**Background**

Cabling installers fill racks in offices and data rooms with shielded links. They need a 48-port patch panel one rack unit high, sold without jacks. They end each fixed cable on a keystone jack, fit it from behind and plug patch cords in at the front.

**Goals**

- 48 keystone positions; any jack can be swapped alone from behind, without tools.
- Every jack's screen earthed through the panel: 0.1 ohm at most from any position to the free end of an earth lead, at least 150 mm long, for an M6 stud.
- A cable-tie place for each cable. Jacks reach 40 mm behind the panel's rear face; at least 25 mm of cable stays free between jack and tie.
- Strain relief removable by hand with the panel in its rack.
- Changeable labels, with at least 14 x 4.5 mm of writing space per port.
- Black front.

**Constraints**

- Rack: IEC 60297, 19 inch, 1U. Front 482.6 mm wide, everything within 44.45 mm of height, body under 450 mm wide, M6 screws on 465.1 x 31.75 mm.
- Jacks: face 14.5 x 16 mm, latch opening 14.7 to 14.9 x 19.2 to 19.5 mm, ribs and latches up to 12 x 3 mm.
- Plugs: RJ45, body 11.68 x 6.6 mm, latch 6.1 mm wide.
- Overall depth 120 mm at most; mass 750 g at most, so that one hand can hold it while the other sets the screws.
- A plug pushed home with 50 N at mid-panel, or 50 N hung on the middle of the strain relief, frees nothing and leaves no lasting bend over 0.2 mm. The loaded strain relief stays within the rack unit.
- Dry rooms, -20 to +70 °C. Plastics to UL 94 V-0.
- 20,000 panels a year, at 12 euro ex works.

**Design reasoning**

## Fitting 48 jacks into 44.45 mm

One row would give each jack 450 / 48 = 9.4 mm, and its face is 14.5 mm wide. So there are two rows of 24.

Two openings of at least 19.2 mm leave 6.05 mm of the unit for four horizontal walls. Walls of 1.5 mm would use 6.0 of that. I take 1 mm steel, rows of 21.8 mm and a front 43.6 mm high.

The port pitch is 17.5 mm, which leaves 3.0 mm between jack faces for hooks and rivet heads. The last opening ends 208.65 mm from the middle, and the space beyond it holds the end plates. At 18 mm pitch it would end at 214.4 mm, where those plates are anchored.

## Layouts weighed

| Choice | Taken | Rejected | Why it loses |
|---|---|---|---|
| Jack carrier | Two identical folded steel frames | One folded sheet for both rows | Its two middle walls would form a closed fold, which traps plating liquid |
| | | Plastic carrier | Needs a separate earth contact at 48 jacks |
| Front | Steel ends, moulded middle | One 1.5 mm steel plate | Adds about 130 g, for about 800 g in all, and still needs label holders |
| Moulded middle | Four bezels of 104.4 mm | One of 420 mm | Outgrows the steel by 420 x 78e-6 x 50 = 1.6 mm between 20 and 70 °C |
| Strain relief | One bar per row | One shared bar | 48 places in 439 mm get 9.1 mm each; a tie place takes 13.4 |
| Bar's fixing | Snapped arms | Screws | Need a tool behind a full rack |

The 12 euro aim favours repeated pieces. One frame serves both rows, one ear plate both ends, one bar both rows, and one bezel all four places.

## Holding and earthing a jack

Each frame is a tray 10 mm deep, open to the front. Its rear wall has 24 openings of 14.8 x 19.3 mm. Slots of 12.5 x 3.5 mm in the upper and lower flanges leave a ledge 1.5 mm deep behind them. The jack's rib drops into one slot and its latch clicks into the other, so a plug's push ends on the ledges.

The frames are nickel plated, because paint would insulate the jacks. Stainless steel would need no plating, but its sheet costs more. Five 1.6 mm rivets join the middle flanges, nickel on nickel. A stud tapped M4 on the lower frame takes a 2.5 mm² lead, about 200 mm long: 0.0175 x 0.2 / 2.5 = 1.4 milliohm.

## A black front that carries the rack screws

An ear plate of 1.5 mm steel covers both frames' 1 mm ears at each end. Its inner edge is folded back into the frames, and two tabs stand in slots of the outer flanges. That holds it until the rack screws clamp it.

The bezels are 1.5 mm thick, level with the ear plates. Their windows clear a plug's body by 0.36 mm a side. Above each row of windows a 99 x 6 mm field takes a card and a clear cover for six ports.

Six hooks per bezel snap into the outer flanges. Each bends 0.55 mm at 6.5 mm from its root: 1.5 x 1 x 0.55 / 6.5² = 2 % strain. Seams of 0.6 mm take the 0.4 mm by which a bezel outgrows the steel when hot.

## Tying 24 cables to each bar

The shelf lies 74 to 99 mm behind the frames' front edge, and its underside 3 mm above the bottom of its row, which leaves room to sag. Its cut-outs leave T-shaped tongues; a tie goes round the 4.4 mm neck and the 9 mm head keeps it on.

Both long edges are turned under, making a section 25 x 6 mm with about 205 mm⁴ at the cut-outs. With 50 N at the middle of 439 mm:

- Sag: 50 x 439³ / (48 x 206,000 x 205) = 2.1 mm.
- Stress: 50 x 439 / 4 x 3.1 / 205 = 83 MPa. I estimate up to 160 MPa at the cut-outs' corners, against a yield of about 200, though EN 10130 lets a designer assume only 140 for DC01.
- Each arm carries 25 N, up to 79 mm behind its support. Its two tenons, 20.7 mm apart, take 25 x 79 / 20.7 = 95 N each.
- A tenon is 1.8 x 1.5 mm: 95 x 1.0 / 0.81 = 117 MPa at the upper root.

Steel of 2 mm would add about 150 g to the two bars and break the mass limit, so they stay at 1.5 mm.

Each tenon sits between a stop in front and a 2 mm catch behind. The bar's weight seats the lower tenon inside a 0.6 mm keeper, which stops the arm sliding sideways off its catches. Raising the shelf about 3 mm clears the keepers. Ramps at one end let that arm spring in.

## Materials and processes at 20,000 panels

| Piece | Per panel | Material | Process | What it asks |
|---|---|---|---|---|
| Jack frame | 2 | DC01, 1 mm, nickel | Blanked with its ports, formed, restruck; flange slots pierced last | Ports reach 0.25 mm into the bends, so the restrike sizes them; latch slots start at the bends and would distort if pierced flat |
| Ear plate | 2 | DC01, 1.5 mm, black powder | Progressive die, two bends | Room round the tabs for the coat |
| Cable bar | 2 | DC01, 1.5 mm, black powder | Progressive die | Arms' front ends masked: tenons have 0.1 mm of play |
| Bezel | 4 | ABS V-0 | Injection moulding | 1 degree of draft; slides for the barbs |
| Label card | 8 | Card, 0.2 mm | Steel-rule die | Rounded corners |
| Label cover | 8 | PET, 0.25 mm | Same die | Same outline |

Rivets, weld stud, toothed washer, M4 x 6 screw and the crimped lead are bought.

## Closing the frames round the ear plates

1. Weld the stud to the lower frame. Plate the frames singly, so that no lap traps bath liquid; coat plates and bars loose.
2. Drop the ear plates' lower tabs into the lower frame. Slide the upper frame on, raised 1 mm, and lower it over the upper tabs.
3. Set the rivets through the ports.
4. Snap in the bezels; tuck in cards and covers.
5. Fit the lead, washer and screw.
6. Hook in the lower bar by one arm, spring in the other and let the shelf sink; then fit the upper bar.

## Check against the brief

| Target | Verdict |
|---|---|
| 48 positions, jack opening | Met: 14.8 x 19.3 mm, less about 0.02 mm of plating |
| Single jack swap by hand | To be tested with jacks |
| Rack face and body | Met: 482.6 x 43.6 mm; body 448.8 mm; M6 slots on 465.1 x 31.75 mm |
| Depth 120 mm | Met: 101.5 mm, over the label lips |
| Mass 750 g | Met: 665 g |
| RJ45 plugs | Met: window 12.4 x 7.4 mm, latch notch 6.5 mm |
| Writing space 14 x 4.5 mm | Met: 14.2 x 5.4 mm in line with the end ports of a bezel, 17.5 x 5.4 mm at the others; a notch lets a fingernail lift the label out |
| A tie place per cable, 25 mm of cable free | Met: 24 places on each bar, 31.5 mm to the tie neck |
| Black front | Met, apart from the white label cards |
| Earth 0.1 ohm | To be tested; contacts will dominate |
| Lead 150 mm, M6 | Met: about 200 mm |
| Bar removable in the rack | To be tested; a sprung arm reaches 223.1 mm, the post stands at 225 |
| 50 N on a plug | To be tested; I estimate a 2.3 mm springy bow and local yielding at the latch ledges. Its lasting dent must first be worked out; over 0.2 mm, the ledges must be deeper than 1.5 mm |
| 50 N on a bar: nothing freed, no lasting bend | To be tested; the bars' steel must be ordered with a guaranteed yield that covers the 160 MPa |
| Loaded bar within its unit | Not shown yet. By estimate, with all 50 N at the middle, a shelf 1.5 mm lower on its arms would hang about 0.5 mm out of the unit. With the panel hanging 0.4 mm low, as its 6.8 mm slots allow on M6 screws, the height chosen leaves 1.5 - 0.5 - 0.4 = 0.6 mm to spare. An error of 0.13 mm between an arm's two seats uses that up: 0.13 x 95 / 20.7 = 0.6 mm, so the tolerances of seats and tenons must be added up before release. The height chosen takes 1.5 mm from the cables' room above the upper shelf, which is 12.8 mm |
| -20 to +70 °C | To be tested; hot, the outer hooks shift 0.14 mm and their slots give 0.1, so the slots must grow from 2.6 mm to at least 2.4 + 2 x 0.14 = 2.7 mm |
| UL 94 V-0 | To be tested: the ABS grade must hold V-0 at the bezels' walls of about 1 mm; label covers and the lead's insulation too. Ordinary PET film doesn't, so the covers need a flame-retardant grade |
| 12 euro | Not costed: prices for pieces, tools and assembly are needed before release; served by repeated pieces, plated mild steel and moulded bezels |

Weak spots:

- 50 N at an end tie place loads one arm almost alone: about 180 N on a tenon and 220 MPa, past yield. The tenons must be deeper than 1.8 mm, unless the buyer rules this load out.
- A push along a bare bar starts to leave its arms bent somewhere above 30 N, by estimate. Stiffer arms would cost mass, of which 85 g is left; I have yet to learn from the buyer what push to design for.
- An ear plate rocks slightly until the rack screws clamp it.

design.py (build123d, millimetres) builds the pieces and their assembly, and ends with product, the parts list, where each made piece names the folder of its shop programs. Its other words: bodies: what moves as one, the first standing still; joins: how the copies of a body hold; flexible: thin and springy; cables: drawn only; order: each copy with the way it comes from, and how far; stands: false if it is held, hung or bolted down; mounted: what a wall, door or bench holds; carries: the load of its use; yearly: how many are made in a year; spec: the ratings, loads, sizes and flows of such a product; turn: leaves its place by turning; tools: tool points with their payload.

FILE: design.py
"""48-port 1U shielded keystone patch panel, unloaded: without jacks, cable ties, clip strips or rack screws.

Two plated half-unit frames, riveted together, carry the jacks, behind a front of two steel ear plates and four moulded bezels.
The cable side faces -y; y = 0 is the front edge of the frames.
"""
from build123d import *


# Rack face: IEC 60297, 19 inch, 1U, slots for M6
WIDTH, HEIGHT = 482.6, 43.6
RACK_X, RACK_Z, RACK_SLOT = 465.1, 31.75, (10, 6.8)
CORNER_R = 3
ROW = HEIGHT / 2

# Ports
PITCH, PER_GROUP, GROUPS = 17.5, 6, 4
PORTS = PER_GROUP * GROUPS
GROUP_PITCH = PITCH * PER_GROUP

# Jack frame: keystone openings 14.8 x 19.3 with a latch ledge of 1.5 above and below, for a jack face of 14.5 x 16
FRAME_T, FRAME_R, FRAME_D = 1, 0.5, 10
JACK_W, JACK_H, LEDGE = 14.8, 19.3, FRAME_R + FRAME_T
LATCH_SLOT = (12.5, 3.5)  # large enough for any jack's rib or latch, up to 12 x 3
HOOK_SLOT, HOOK_Y, HOOK_PITCH = (2.6, 1.4), -7, 2 * PITCH  # far back, so that the bezels' hooks are long enough to bend
END_SLOT, END_SLOT_X = (3.6, 2.3), 215.5  # room for the coat on an ear plate's back and tab
RIVET_D, RIVET_HEAD, RIVET_HOLE, RIVET_Y = 1.6, (2.8, 0.96), 1.7, -6.5  # the heads fit between two jacks
SIDE_X, EAR_H = 219.5, 21.2
SEAT_FRONT, SEAT_REAR, CATCH, CATCH_LAND, CATCH_R = -2.5, -5, 2, 0.7, 0.3  # a tenon's seat and the catch behind it
KEEPER, KEEPER_X = 0.6, 221.4  # a step on the stop, outside the tenon, keeps an arm from sliding off its catches
GUARD_GAP, GUARD_W, GUARD_L, EAR_STEP = 1.7, 1.2, 1.5, 0.3  # a tooth outside the catch limits the arm's spread
INSIDE_H = ROW - 2 * FRAME_T
WEB_X = SIDE_X - FRAME_T - FRAME_R  # where the web's flat ends
SIDE_H = INSIDE_H - 2 * FRAME_R  # the side wall between web and ear
FLANGE_Y = FRAME_T + FRAME_R - FRAME_D  # where a flange's flat begins; a catch ends here, as a tail would take the side wall's metal
GUARD_X = SIDE_X + CATCH + GUARD_GAP
LATCH_Y = LEDGE + LATCH_SLOT[1] / 2 - FRAME_D
EAR_SLOT_Z = (ROW - RACK_Z) / 2

# Ear plate: its inner edge is folded back into each frame, and ends in a tab that stands in the outer flange's end slot
PLATE_T, PLATE_R, PLATE_X = 1.5, 0.8, 210.3
FOLD_GAP, TAB_W, TAB_PLAY = 3.2, 3.2, 0.15
FOLD_NOTCH = (3.5, 1.2)  # in the flanges' front edges
FOLD_X = PLATE_X + PLATE_T + PLATE_R  # where the plate's flat begins
FOLD_INNER, FOLD_OUTER = 2 * FRAME_T + TAB_PLAY, ROW - FRAME_T - TAB_PLAY  # leaves a frame room to be lifted over the tab
END_SLOT_Y = -FOLD_GAP - PLATE_T / 2

# Cable bar
BAR_T, BAR_R = 1.5, 0.8
BAR_PLAY, TENON_PLAY, ARM_FRONT = 0.2, 0.1, -1.6  # between the flanges and in the seats
TILT_RELIEF = 0.3  # in an arm's upper edge, so that the shelf can be raised to pass the keepers
SHELF_REAR, SHELF_W, SHELF_TOP, SHELF_H = -99, 25, 9, 6  # high enough to sag under load within the rack unit
HEM_LEG, HEM_R = 4.5, 0.75  # both edges are turned under the shelf
ARM_TIP_TOP, ARM_TIP_R, ARM_BLEND_R = 19, 6, 100
ARM_WAIST_Y, ARM_ROOT_Y, ARM_STEP_Y = -68, -26, -14.5
RIB_L, RIB_W, RIB_H, RIB_Y, RIB_Z, RIB_TILT = 54, 1.6, 1, -53, 13, -2
TIE_PITCH, TIE_CUT, TIE_SLOT, TIE_NECK, TIE_NECK_L = 16, (13.4, 10), 2.2, 4.4, 3
SHELF_X = SIDE_X - BAR_R
HEM_X = SHELF_X - BAR_T  # the hems stop a relief short of the arms' bends
SHELF_Y = SHELF_REAR + SHELF_W / 2
SHELF_FLAT = SHELF_W - 2 * (HEM_R + BAR_T)
ARM_FOOT = SHELF_TOP + BAR_R
TENON = SEAT_FRONT - KEEPER - SEAT_REAR - TENON_PLAY  # passes between keeper and catch

# Bezel, level with the ear plates: its windows pass an RJ45 plug (IEC 60603-7), body 11.68 x 6.6, latch 6.1 wide
BEZEL_T, BEZEL_R, EDGE_R, SEAM, DRAFT = PLATE_T, 0.7, 0.5, 0.6, 1
WINDOW, NOTCH, WINDOW_Z = (12.4, 7.4), (6.5, 3.4), 9.1
FIELD, FIELD_Z, FIELD_FLOOR = (99, 6), 17.2, 1
LIP, TUCK_L, TUCK_HOLE = (2.2, 5.4, 1), 1.3, (4.3, 3.6)  # lips over the labels' ends
NAIL_NOTCH = (3.2, 2.6)  # under the middle of a label's lower edge
HOOK_W, HOOK_T, HOOK_TAPER, HOOK_L, HOOK_ROOT_R = 2.4, 1, 0.15, 8, 0.3
BARB, BARB_LAND, HOOK_PLAY = 0.55, 0.2, 0.1
FORK_L, FORK_T, FORK_PLAY = 1.8, 1, 0.1
CARD_T, COVER_T, LABEL_PLAY = 0.2, 0.25, 0.3
HOOK_FACE = ROW - FRAME_T

# Earth point and lead of 2.5 mm2
STUD_X, STUD_D, STUD_L, STUD_FLANGE_D, STUD_FLANGE_T = 214.2, 6, 10, 7.5, 0.8
SCREW_D, SCREW_L, SCREW_HEAD, THREAD_L = 4, 6, (8, 3.1), 6
WASHER_D, WASHER_BORE, WASHER_T = 8, 4.3, 0.5
LUG_T, TONGUE_W, BARREL_D, BARREL_BORE, BARREL_L = 0.8, 3.4, 4.5, 2.3, 5
PANEL_LUG, RACK_LUG = (4.3, 8, 8), (6.5, 11, 11)  # eye, ring, and from the eye to the barrel
LEAD_D = 3.4
LEAD_END = (40, -35)  # where its free end lies


def spaced(pitch, count):
    return [(i - (count - 1) / 2) * pitch for i in range(count)]


PORT_XS = spaced(PITCH, PORTS)
GROUP_XS = spaced(GROUP_PITCH, GROUPS)
HOOK_XS = spaced(HOOK_PITCH, PORTS // 2)
RIVET_XS = spaced(GROUP_PITCH, GROUPS + 1)
TIE_XS = [group + x for group in GROUP_XS for x in spaced(TIE_PITCH, PER_GROUP)]
WINDOW_YS, FIELD_YS = [WINDOW_Z - ROW, WINDOW_Z], [FIELD_Z - ROW, FIELD_Z]


def rounded(corners):
    """A sketch from corners (x, y) or (x, y, radius)."""
    with BuildSketch() as shape:
        Polygon(*[corner[:2] for corner in corners], align=None)
        for x, y, *radius in corners:
            if radius:
                fillet(shape.vertices().sort_by_distance((x, y))[0], *radius)
    return shape.sketch


def flange_end(ramp):
    """A flange's end (x, y), from its front edge round to its bend: a stop with its guard and keeper, the seat for a tenon of the cable bar, and a catch.

    Only one end's catches have a ramp. The bar is hooked in at the other end first, so that its two arms share the spreading.
    """
    notch = [(PLATE_X + PLATE_T + side * FOLD_NOTCH[0] / 2, y, r) for side, y, r in
             ((-1, 0, CATCH_R), (-1, -FOLD_NOTCH[1], FRAME_R), (1, -FOLD_NOTCH[1], FRAME_R), (1, 0, CATCH_R))]
    outer, guard, floor, tip = GUARD_X + GUARD_W, SEAT_FRONT - GUARD_L, SIDE_X - FRAME_R, SIDE_X + CATCH
    rear = [(tip, SEAT_REAR - CATCH_LAND, FRAME_R), (floor, FLANGE_Y)] if ramp else [(tip, FLANGE_Y, FRAME_R)]
    keeper = [(GUARD_X, SEAT_FRONT - KEEPER), (KEEPER_X, SEAT_FRONT - KEEPER, CATCH_R), (KEEPER_X, SEAT_FRONT)]
    return [*notch, (outer, 0, FRAME_R), (outer, guard, FRAME_R), (GUARD_X, guard, FRAME_R), *keeper,
            (floor, SEAT_FRONT, FRAME_R), (floor, SEAT_REAR, FRAME_R), (tip, SEAT_REAR, CATCH_R), *rear, (WEB_X, FLANGE_Y)]


def ear_edge():
    """An ear's upper edge (x, z), from its bend outward; it is stepped down to pass the flange's stop."""
    step_x = GUARD_X + GUARD_W + EAR_STEP
    return [(SIDE_X + FRAME_R, SIDE_H / 2), (step_x, SIDE_H / 2, FRAME_R), (step_x, EAR_H / 2, FRAME_R), (WIDTH / 2, EAR_H / 2, CORNER_R)]


def arm_outline():
    """An arm of the bar (y, z), from the front of its bend round to the rear.

    It stands on the lower flange. Its weight seats the upper tenon, which spans its whole flange, on the catch, and the lower one on the stop,
    inside the keeper.
    """
    def edge(outer, inner, tip, rear, relief=0):
        return [(ARM_ROOT_Y, outer, ARM_BLEND_R), (ARM_STEP_Y, outer), (ARM_STEP_Y + 2, inner - relief),
                (rear, inner - relief), (rear, tip), (rear + TENON, tip), (rear + TENON, inner), (ARM_FRONT, inner)]

    lower = edge(BAR_PLAY, FRAME_T, BAR_PLAY, SEAT_FRONT - TENON)
    upper = edge(ROW - BAR_PLAY, ROW - FRAME_T - BAR_PLAY, ROW, SEAT_REAR, TILT_RELIEF)
    return [(SHELF_Y + SHELF_FLAT / 2, ARM_FOOT), *lower, *reversed(upper), (ARM_WAIST_Y, ARM_TIP_TOP, ARM_BLEND_R),
            (SHELF_REAR, ARM_TIP_TOP, ARM_TIP_R), (SHELF_REAR, ARM_FOOT, BAR_R), (SHELF_Y - SHELF_FLAT / 2, ARM_FOOT)]


def tie_outline():
    """The hooked cut-out (x, y) that leaves a T-shaped tongue for a cable tie."""
    side, end = TIE_CUT[0] / 2, TIE_CUT[1] / 2
    neck, head, shoulder = TIE_NECK / 2, side - TIE_SLOT, end - TIE_NECK_L
    half = [(side, -end), (side, end), (neck, end), (neck, shoulder), (head, shoulder), (head, TIE_SLOT - end)]
    return [(x, y, BAR_R) for x, y in half] + [(-x, y, BAR_R) for x, y in reversed(half)]


def tab_outline():
    """The end of an ear plate's fold (x, z), about the panel's middle height, from its bend round the tab and back."""
    root, end, tip = END_SLOT_X - TAB_W / 2, END_SLOT_X + TAB_W / 2, ROW - TAB_PLAY
    return [(FOLD_X, FOLD_OUTER), (root, FOLD_OUTER), (root, tip, CATCH_R), (end, tip, CATCH_R), (end, FOLD_INNER, PLATE_R), (FOLD_X, FOLD_INNER)]


def label_outline():
    """A label strip (x, y) with a tongue at each end."""
    root, side = FIELD[0] / 2 - LABEL_PLAY, FIELD[1] / 2 - LABEL_PLAY
    tip, neck = root + TUCK_L, TUCK_HOLE[1] / 2 - LABEL_PLAY
    end = [(root, -side, EDGE_R), (root, -neck), (tip, -neck, EDGE_R), (tip, neck, EDGE_R), (root, neck), (root, side, EDGE_R)]
    return end + [(-x, -y, *r) for x, y, *r in end]


def frame_form():
    """The jack frame without its holes: a channel open to the front, its web stepped forward into an ear at each end."""
    outer_r, web_y, inside_x = FRAME_R + FRAME_T, FRAME_T - FRAME_D, SIDE_X - FRAME_T
    with BuildPart() as form:
        with BuildSketch(Plane.YZ):
            for y, z, r, mode in (-FRAME_D, ROW / 2, outer_r, Mode.ADD), (web_y, INSIDE_H / 2, FRAME_R, Mode.SUBTRACT):
                add(rounded([(FLANGE_Y + 1, -z), (FLANGE_Y + 1, z), (y, z, r), (y, -z, r)]), mode=mode)
        extrude(amount=WEB_X)
        # Side wall with its two bends
        with BuildSketch():
            add(rounded([(WEB_X - 1, -FRAME_D), (SIDE_X, -FRAME_D, outer_r), (SIDE_X, -FRAME_T, FRAME_R), (GUARD_X, -FRAME_T),
                         (GUARD_X, 0), (inside_x, 0, outer_r), (inside_x, web_y, FRAME_R), (WEB_X - 1, web_y)]))
        extrude(amount=SIDE_H / 2, both=True)
        # Ear
        with BuildSketch(Plane.XZ):
            add(rounded([(x, -z, *r) for x, z, *r in ear_edge()] + ear_edge()[::-1]))
        extrude(amount=FRAME_T)
        mirror(about=Plane.YZ)
        # Flanges
        with BuildSketch(Plane.XY.offset(-ROW / 2), Plane.XY.offset(INSIDE_H / 2)):
            add(rounded(flange_end(ramp=False)[::-1] + [(-x, *rest) for x, *rest in flange_end(ramp=True)]))
        extrude(amount=FRAME_T)
    return form.part


def make_jack_frame():
    """One row of 24 ports, and the earth rail of its jacks. The upper copy is turned over, so +z is the middle flange of both."""
    with BuildPart() as frame:
        add(frame_form())
        with BuildSketch(Plane.XZ):
            with Locations([(x, 0) for x in PORT_XS]):
                Rectangle(JACK_W, JACK_H)
            with Locations((-RACK_X / 2, EAR_SLOT_Z), (RACK_X / 2, EAR_SLOT_Z)):
                SlotOverall(*RACK_SLOT)
        extrude(amount=FRAME_D, mode=Mode.SUBTRACT)
        # Slots in both flanges, for the jacks' latches
        with BuildSketch():
            with Locations([(x, LATCH_Y) for x in PORT_XS]):
                RectangleRounded(*LATCH_SLOT, FRAME_R)
        extrude(amount=ROW, both=True, mode=Mode.SUBTRACT)
        # Slots in the outer flange, for the bezels' hooks and the ear plates' tabs
        with BuildSketch():
            with Locations([(x, HOOK_Y) for x in HOOK_XS]):
                RectangleRounded(*HOOK_SLOT, CATCH_R)
            with Locations((-END_SLOT_X, END_SLOT_Y), (END_SLOT_X, END_SLOT_Y)):
                RectangleRounded(*END_SLOT, CATCH_R)
        extrude(amount=-ROW, mode=Mode.SUBTRACT)
        # Rivet holes in the middle flange
        with BuildSketch():
            with Locations([(x, RIVET_Y) for x in RIVET_XS]):
                Circle(RIVET_HOLE / 2)
        extrude(amount=ROW, mode=Mode.SUBTRACT)
    return frame.part


def make_ear_plate():
    """Lies on the ears of both frames and takes the rack screws; its tabs keep it on the frames, and back up the thin ears under overload."""
    outer_r, inside_x, rear = PLATE_R + PLATE_T, PLATE_X + PLATE_T, -FOLD_GAP - PLATE_T
    with BuildPart() as plate:
        with BuildSketch():
            add(rounded([(FOLD_X + 1, PLATE_T), (PLATE_X, PLATE_T, outer_r), (PLATE_X, rear, outer_r), (FOLD_X + 1, rear),
                         (FOLD_X + 1, -FOLD_GAP), (inside_x, -FOLD_GAP, PLATE_R), (inside_x, 0, PLATE_R), (FOLD_X + 1, 0)]))
        extrude(amount=ROW)
        # Behind its first bend the fold is cut back to fit inside a frame
        with BuildSketch(Plane.XZ.offset(PLATE_R)):
            with Locations((FOLD_X, ROW / 2)):
                Rectangle(ROW, ROW)
            with Locations((FOLD_X, (FOLD_INNER + FOLD_OUTER) / 2)):
                Rectangle(ROW, FOLD_OUTER - FOLD_INNER, mode=Mode.SUBTRACT)
        extrude(amount=FRAME_D, mode=Mode.SUBTRACT)
        with BuildSketch(Plane.XZ.offset(FOLD_GAP)):
            add(rounded(tab_outline()[::-1]))
        extrude(amount=PLATE_T)
        with BuildSketch(Plane.XZ):
            add(rounded([(FOLD_X, 0), (WIDTH / 2, 0), (WIDTH / 2, ROW, CORNER_R), (FOLD_X, ROW)]))
            with Locations((RACK_X / 2, RACK_Z / 2)):
                SlotOverall(*RACK_SLOT, mode=Mode.SUBTRACT)
        extrude(amount=-PLATE_T)
        mirror(about=Plane.XY)
    return plate.part


def make_cable_bar():
    """A shelf with two hemmed edges, and an arm bent up at each end; z = 0 is the underside of its row."""
    outer_r = BAR_R + BAR_T
    with BuildPart() as bar:
        with BuildSketch(Plane.YZ):
            with Locations((SHELF_Y, SHELF_TOP - SHELF_H / 2)):
                RectangleRounded(SHELF_W, SHELF_H, HEM_R + BAR_T)
                RectangleRounded(SHELF_W - 2 * BAR_T, SHELF_H - 2 * BAR_T, HEM_R, mode=Mode.SUBTRACT)
                Rectangle(SHELF_FLAT - 2 * HEM_LEG, SHELF_H, align=(Align.CENTER, Align.MAX), mode=Mode.SUBTRACT)
        extrude(amount=HEM_X)
        with Locations((HEM_X, SHELF_Y, SHELF_TOP)):
            Box(SHELF_X - HEM_X, SHELF_FLAT, BAR_T, align=(Align.MIN, Align.CENTER, Align.MAX))
        # The arm and its bend
        with BuildSketch(Plane.XZ.offset(-SHELF_Y)):
            with Locations((SHELF_X, ARM_FOOT)):
                Circle(outer_r)
                Circle(BAR_R, mode=Mode.SUBTRACT)
                Rectangle(outer_r, outer_r, align=(Align.MIN, Align.MAX), mode=Mode.INTERSECT)
        extrude(amount=SHELF_FLAT / 2, both=True)
        with BuildSketch(Plane.YZ.offset(SIDE_X)):
            add(rounded(arm_outline()))
        extrude(amount=BAR_T)
        # Rib, pressed inward
        for x, mode in (SIDE_X, Mode.ADD), (SIDE_X + BAR_T, Mode.SUBTRACT):
            with BuildSketch(Plane.YZ.offset(x)):
                with Locations((RIB_Y, RIB_Z)):
                    SlotOverall(RIB_L + 2 * RIB_H, RIB_W + 2 * RIB_H, rotation=RIB_TILT)
            extrude(amount=-RIB_H, taper=45, mode=mode)
        mirror(about=Plane.YZ)
        with BuildSketch():
            with Locations([(x, SHELF_Y) for x in TIE_XS]):
                add(rounded(tie_outline()))
        extrude(amount=SHELF_TOP, mode=Mode.SUBTRACT)
    return bar.part


def bezel_hook():
    # Stands between two jacks, off the inside of a flange by its root's radius, with its barb in the flange's slot
    shoulder = HOOK_Y + HOOK_SLOT[1] / 2 - HOOK_PLAY
    outer, inner = -HOOK_ROOT_R, -HOOK_ROOT_R - HOOK_T
    with BuildPart() as hook:
        with BuildSketch(Plane.YZ):
            with Locations((HOOK_FACE, 0)):
                add(rounded([(-2 * HOOK_T, FIELD_FLOOR), (-2 * HOOK_T, 0), (inner, 0, HOOK_ROOT_R), (inner + HOOK_TAPER, -HOOK_L), (-HOOK_PLAY, -HOOK_L),
                             (BARB, shoulder - BARB_LAND), (BARB, shoulder), (outer, shoulder), (outer, 0, HOOK_ROOT_R), (BARB, 0), (BARB, FIELD_FLOOR)]))
        extrude(amount=HOOK_W / 2, both=True)
    return hook.part


def make_bezel():
    """Twelve plug windows and two label fields. It lies face up: z = 0 is its back, just ahead of the jack faces."""
    w, h = WINDOW[0] / 2, WINDOW[1] / 2
    n, sill = NOTCH[0] / 2, -h - NOTCH[1]
    with BuildPart() as bezel:
        with BuildSketch():
            RectangleRounded(GROUP_PITCH - SEAM, HEIGHT, BEZEL_R)
        extrude(amount=BEZEL_T, taper=DRAFT)
        fillet(bezel.edges().group_by(Axis.Z)[-1], EDGE_R)
        with BuildSketch(Plane.XY.offset(BEZEL_T)):
            with Locations([(x, y) for x in spaced(PITCH, PER_GROUP) for y in WINDOW_YS]):
                Polygon((n, sill), (n, -h), (w, -h), (w, h), (-w, h), (-w, -h), (-n, -h), (-n, sill), align=None)
        extrude(amount=-BEZEL_T, taper=-DRAFT, mode=Mode.SUBTRACT)
        with BuildSketch(Plane.XY.offset(BEZEL_T)):
            with Locations([(0, y) for y in FIELD_YS]):
                Rectangle(*FIELD)
        extrude(amount=FIELD_FLOOR - BEZEL_T, taper=DRAFT, mode=Mode.SUBTRACT)
        # A label tucks under a low lip at each end of its field, which a hole from the back hollows out
        with BuildSketch(Plane.XY.offset(BEZEL_T)):
            with Locations([(0, y) for y in FIELD_YS]):
                with GridLocations(FIELD[0] + LIP[0], 0, 2, 1):
                    Rectangle(*LIP[:2])
        extrude(amount=LIP[2], taper=DRAFT)
        with BuildSketch():
            with Locations([(0, y) for y in FIELD_YS]):
                with GridLocations(FIELD[0] + 2 * TUCK_L - TUCK_HOLE[0], 0, 2, 1):
                    Rectangle(*TUCK_HOLE)
            # A fingernail gets under the label through this notch
            with Locations([(0, y - FIELD[1] / 2) for y in FIELD_YS]):
                RectangleRounded(*NAIL_NOTCH, EDGE_R)
        extrude(amount=BEZEL_T, mode=Mode.SUBTRACT)
        columns = spaced(HOOK_PITCH, PER_GROUP // 2)
        with Locations([Location((x, 0, 0), (0, 0, turn)) for x in columns for turn in (0, 180)]):
            add(bezel_hook())
        # Forks straddle the two middle flanges and set the windows' height on the frames
        with BuildSketch():
            with Locations([(x, 0) for x in columns]):
                with GridLocations(0, 2 * (FRAME_T + FORK_PLAY) + FORK_T, 1, 2):
                    Rectangle(HOOK_W, FORK_T)
        extrude(amount=-FORK_L, taper=DRAFT)
    return bezel.part


def label_strip(thickness):
    with BuildPart() as strip:
        with BuildSketch():
            add(rounded(label_outline()))
        extrude(amount=thickness)
    return strip.part


def make_label_card():
    return label_strip(CARD_T)


def make_label_cover():
    return label_strip(COVER_T)


def make_rivet():
    """DIN 660, as set through two flanges; z = 0 lies under its head."""
    head_r, head_h = RIVET_HEAD[0] / 2, RIVET_HEAD[1]
    with BuildPart() as rivet:
        with BuildSketch(Plane.XZ):
            Ellipse(head_r, head_h)
            Rectangle(head_r, head_h, align=Align.MIN, mode=Mode.INTERSECT)
            Rectangle(RIVET_D / 2, FRAME_T, align=(Align.MIN, Align.MAX))
        revolve(axis=Axis.Z)
        mirror(about=Plane.XY.offset(-FRAME_T))
    return rivet.part


def make_earth_stud():
    """ISO 13918 IT, 6 x 10, tapped M4."""
    with BuildPart() as stud:
        for d, length in (STUD_FLANGE_D, STUD_FLANGE_T), (STUD_D, STUD_L):
            with BuildSketch():
                Circle(d / 2)
            extrude(amount=length)
        with Locations((0, 0, STUD_L)):
            Hole(SCREW_D / 2, THREAD_L)
    return stud.part

def make_lock_washer():
    """DIN 6797 A, for M4, its teeth pressed flat by the screw."""
    with BuildPart() as washer:
        with BuildSketch():
            Circle(WASHER_D / 2)
            Circle(WASHER_BORE / 2, mode=Mode.SUBTRACT)
            with PolarLocations(WASHER_D / 2, 8):
                Rectangle(1.8, 1.2, mode=Mode.SUBTRACT)
        extrude(amount=WASHER_T)
    return washer.part

def make_earth_screw():
    """ISO 7045, M4 x 6: a screwdriver reaches it between the last jack and the bar's arm."""
    head_d, head_h = SCREW_HEAD
    with BuildPart() as screw:
        for d, length in (SCREW_D, -SCREW_L), (head_d, head_h):
            with BuildSketch():
                Circle(d / 2)
            extrude(amount=length)
        fillet(screw.edges().sort_by(Axis.Z)[-1], head_h / 2)
        with BuildSketch(Plane.XY.offset(head_h)):
            for turn in 0, 90:
                Rectangle(SCREW_D, 1, rotation=turn)
        extrude(amount=-head_h / 2, mode=Mode.SUBTRACT)
    return screw.part


def ring_terminal(eye, ring, reach, barrel):
    """An eye, a tongue along y, and a crimp barrel that starts on the given plane."""
    with BuildPart() as lug:
        with BuildSketch():
            Circle(ring / 2)
            Rectangle(TONGUE_W, reach + 1, align=(Align.CENTER, Align.MIN))
            Circle(eye / 2, mode=Mode.SUBTRACT)
        extrude(amount=LUG_T)
        with BuildSketch(barrel):
            Circle(BARREL_D / 2)
            Circle(BARREL_BORE / 2, mode=Mode.SUBTRACT)
        extrude(amount=BARREL_L)
    return lug.part


def make_panel_terminal():
    """M4 eye, with its barrel angled up, clear of the jacks and the screwdriver."""
    return ring_terminal(*PANEL_LUG, Plane(origin=(0, PANEL_LUG[2], 0)))


def make_rack_terminal():
    """DIN 46234 6-2.5, for the rack's bonding bar."""
    return ring_terminal(*RACK_LUG, Plane(origin=(0, RACK_LUG[2], BARREL_D / 2), z_dir=(0, 1, 0)))


FACE_FRONT, FACE_REAR = (-90, 0, 180), (90, 0, 0)
LUG_Y = -FRAME_D - STUD_L

if __name__ == "__main__":
    frame, plate, bar, bezel = make_jack_frame(), make_ear_plate(), make_cable_bar(), make_bezel()
    card, cover, rivet = make_label_card(), make_label_cover(), make_rivet()
    fields = [(x, ROW + y) for y in FIELD_YS for x in GROUP_XS]
    assembly = Compound(children=[
        Location((0, 0, ROW / 2)) * frame,  # Jack frame-1
        Location((0, 0, HEIGHT - ROW / 2), (0, 180, 0)) * frame,  # Jack frame-2
        *[Location((0, 0, ROW), (0, turn, 0)) * plate for turn in (0, 180)],  # Ear plate
        *[Location((x, RIVET_Y, ROW + FRAME_T)) * rivet for x in RIVET_XS],  # Rivet
        *[Location((0, 0, z)) * bar for z in (0, ROW)],  # Cable bar
        *[Location((x, 0, ROW), FACE_FRONT) * bezel for x in GROUP_XS],  # Bezel
        *[Location((x, FIELD_FLOOR, z), FACE_FRONT) * card for x, z in fields],  # Label card
        *[Location((x, FIELD_FLOOR + CARD_T, z), FACE_FRONT) * cover for x, z in fields],  # Label cover
        Location((STUD_X, -FRAME_D, ROW / 2), FACE_REAR) * make_earth_stud(),  # Earth stud-1
        Location((STUD_X, LUG_Y, ROW / 2), FACE_REAR) * make_panel_terminal(),  # Panel terminal-1
        Location((STUD_X, LUG_Y - LUG_T, ROW / 2), FACE_REAR) * make_lock_washer(),  # Lock washer-1
        Location((STUD_X, LUG_Y - LUG_T - WASHER_T, ROW / 2), FACE_REAR) * make_earth_screw(),  # Earth screw-1
        Location((LEAD_END[0] - RACK_LUG[2] - BARREL_L, LEAD_END[1], 0), (0, 0, -90)) * make_rack_terminal(),  # Rack terminal-1
    ])

BEZELS = [f"Bezel-{i + 1}" for i in range(GROUPS)]
CARDS, COVERS = ([f"Label {kind}-{i + 1}" for i in range(2 * GROUPS)] for kind in ("card", "cover"))
RIVETS = [f"Rivet-{i + 1}" for i in range(len(RIVET_XS))]
FRAMES, PLATES, BARS = ([f"{name}-1", f"{name}-2"] for name in ("Jack frame", "Ear plate", "Cable bar"))
FRONT, REAR = [0, 1, 0], [0, -1, 0]

product = {
    "name": "48-port 1U shielded keystone patch panel",
    "yearly": 20000,
    "pieces": {
        "Jack frame": {"folder": "jack_frame", "material": "steel DC01", "finish": "nickel"},
        "Ear plate": {"folder": "ear_plate", "material": "steel DC01", "finish": "black paint"},  # powder
        "Cable bar": {"folder": "cable_bar", "material": "steel DC01", "finish": "black paint"},  # powder
        "Bezel": {"folder": "bezel", "material": "ABS V0", "finish": "black plastic"},
        "Label card": {"folder": "label_card", "material": "card", "finish": "white plastic", "flexible": True},  # bare white card
        "Label cover": {"folder": "label_cover", "material": "PET", "finish": "clear", "flexible": True},
        "Rivet": {"bought": "RIVET 1.6x2"},
        "Earth stud": {"bought": "tapped weld stud ISO 13918 IT M4x10", "material": "cold-heading steel C10C", "finish": "nickel",
                       "threads": [{"male": False, "d": SCREW_D, "pitch": 0.7, "from": [0, 0, STUD_L], "to": [0, 0, STUD_L - THREAD_L]}]},
        "Lock washer": {"bought": "toothed lock washer DIN 6797 A4.3", "material": "spring steel", "finish": "zinc steel"},
        "Earth screw": {"bought": "ISO7045 M4x6"},
        "Panel terminal": {"bought": "angled ring terminal M4, crimped on the 2.5 mm2 earth lead", "material": "copper", "finish": "tin"},
        "Rack terminal": {"bought": "ring terminal M6, crimped on the 2.5 mm2 earth lead", "material": "copper", "finish": "tin"},
    },
    "bodies": {"panel": FRAMES},
    "joins": [
        ["Earth stud-1", "Jack frame-1", "weld"],  # capacitor-discharge stud weld
        *[[bar, frame, "snap"] for bar, frame in zip(BARS, FRAMES)],
        *[[bezel, frame, "snap"] for bezel in BEZELS for frame in FRAMES],
        # A cover has no barb: it is bowed, springs flat under two lips and shuts its card in
        *[[cover, bezel, "snap"] for cover, bezel in zip(COVERS, 2 * BEZELS)],
    ],
    "cables": [{"d": LEAD_D, "finish": "#d9b230 plastic", "through": [
        ["panel", [STUD_X, LUG_Y - BARREL_L, ROW / 2 + PANEL_LUG[2]], REAR],
        ["panel", [198, -31, 14], [-1, 0, -0.3]],
        ["panel", [160, -20, 4], [-1, 0, -0.15]],
        ["panel", [100, -31, LEAD_D / 2], [-1, -0.2, 0]],
        ["panel", [*LEAD_END, BARREL_D / 2], [-1, 0, 0]]]}],
    "order": [
        {"put": ["Jack frame-1"]},
        {"put": ["Earth stud-1"], "from": REAR, "travel": 20},
        # The frames are plated one by one, and the ear plates and bars coated loose, before anything is lapped.
        # The lower tabs drop into the lower frame; the upper frame is slid on raised, and drops over the upper tabs.
        {"put": PLATES, "path": [[0, 0, FRAME_T], [0, 20, 0]]},
        {"put": ["Jack frame-2"], "path": [[0, 0, FRAME_T], [0, -20, 0]]},
        {"put": RIVETS, "from": [0, 0, 1], "travel": 4},  # set by a squeezer whose jaws reach in through the ports beside them
        {"put": BEZELS, "from": FRONT, "travel": 20},
        # Cards and covers go in bowed, not straight
        {"put": CARDS, "from": FRONT, "travel": 10},
        {"put": COVERS, "from": FRONT, "travel": 10},
        {"put": ["Panel terminal-1", "Rack terminal-1"], "from": REAR, "travel": 20},  # the two ends of one bought lead
        {"put": ["Lock washer-1"], "from": REAR, "travel": 20},
        {"put": ["Earth screw-1"], "from": REAR, "travel": 20},
        # With the shelf raised, one arm is hooked in from the side; the other swings in over its ramps and springs into its seats.
        # The shelf then sinks level, which puts the lower tenons inside their keepers.
        *[{"put": [bar], "turn": {"at": [side * SIDE_X, SEAT_FRONT, top - FRAME_T], "axis": [-1.25, 0, side], "angle": 2.4},
           "path": [[side * (CATCH + TENON_PLAY), 0, 0], [0, -40, 0]]} for bar, side, top in zip(BARS, (1, -1), (ROW, HEIGHT))],
    ],
    "carries": [{"on": [bar], "newtons": 50} for bar in BARS],
    "stands": False,
    "mounted": PLATES,  # the rack screws clamp the frames' ears between these and the posts
    "spec": {
        "size": [WIDTH, BEZEL_T + LIP[2] - SHELF_REAR, HEIGHT],
        "grams": 665,
        "mates": [["Ear plate-1", "rack 19 1U"], ["Jack frame-1", "keystone hole"]],
        "swap": {"pull": FRONT, "grip": "Ear plate-1", "tools": True},  # after four rack screws and the lead's free end are undone
        "loads": [{"on": "Jack frame-2", "newtons": 50, "way": REAR, "at": [PITCH / 2, LEDGE - FRAME_D, HEIGHT - ROW / 2]}],  # a plug pushed home
    },
}
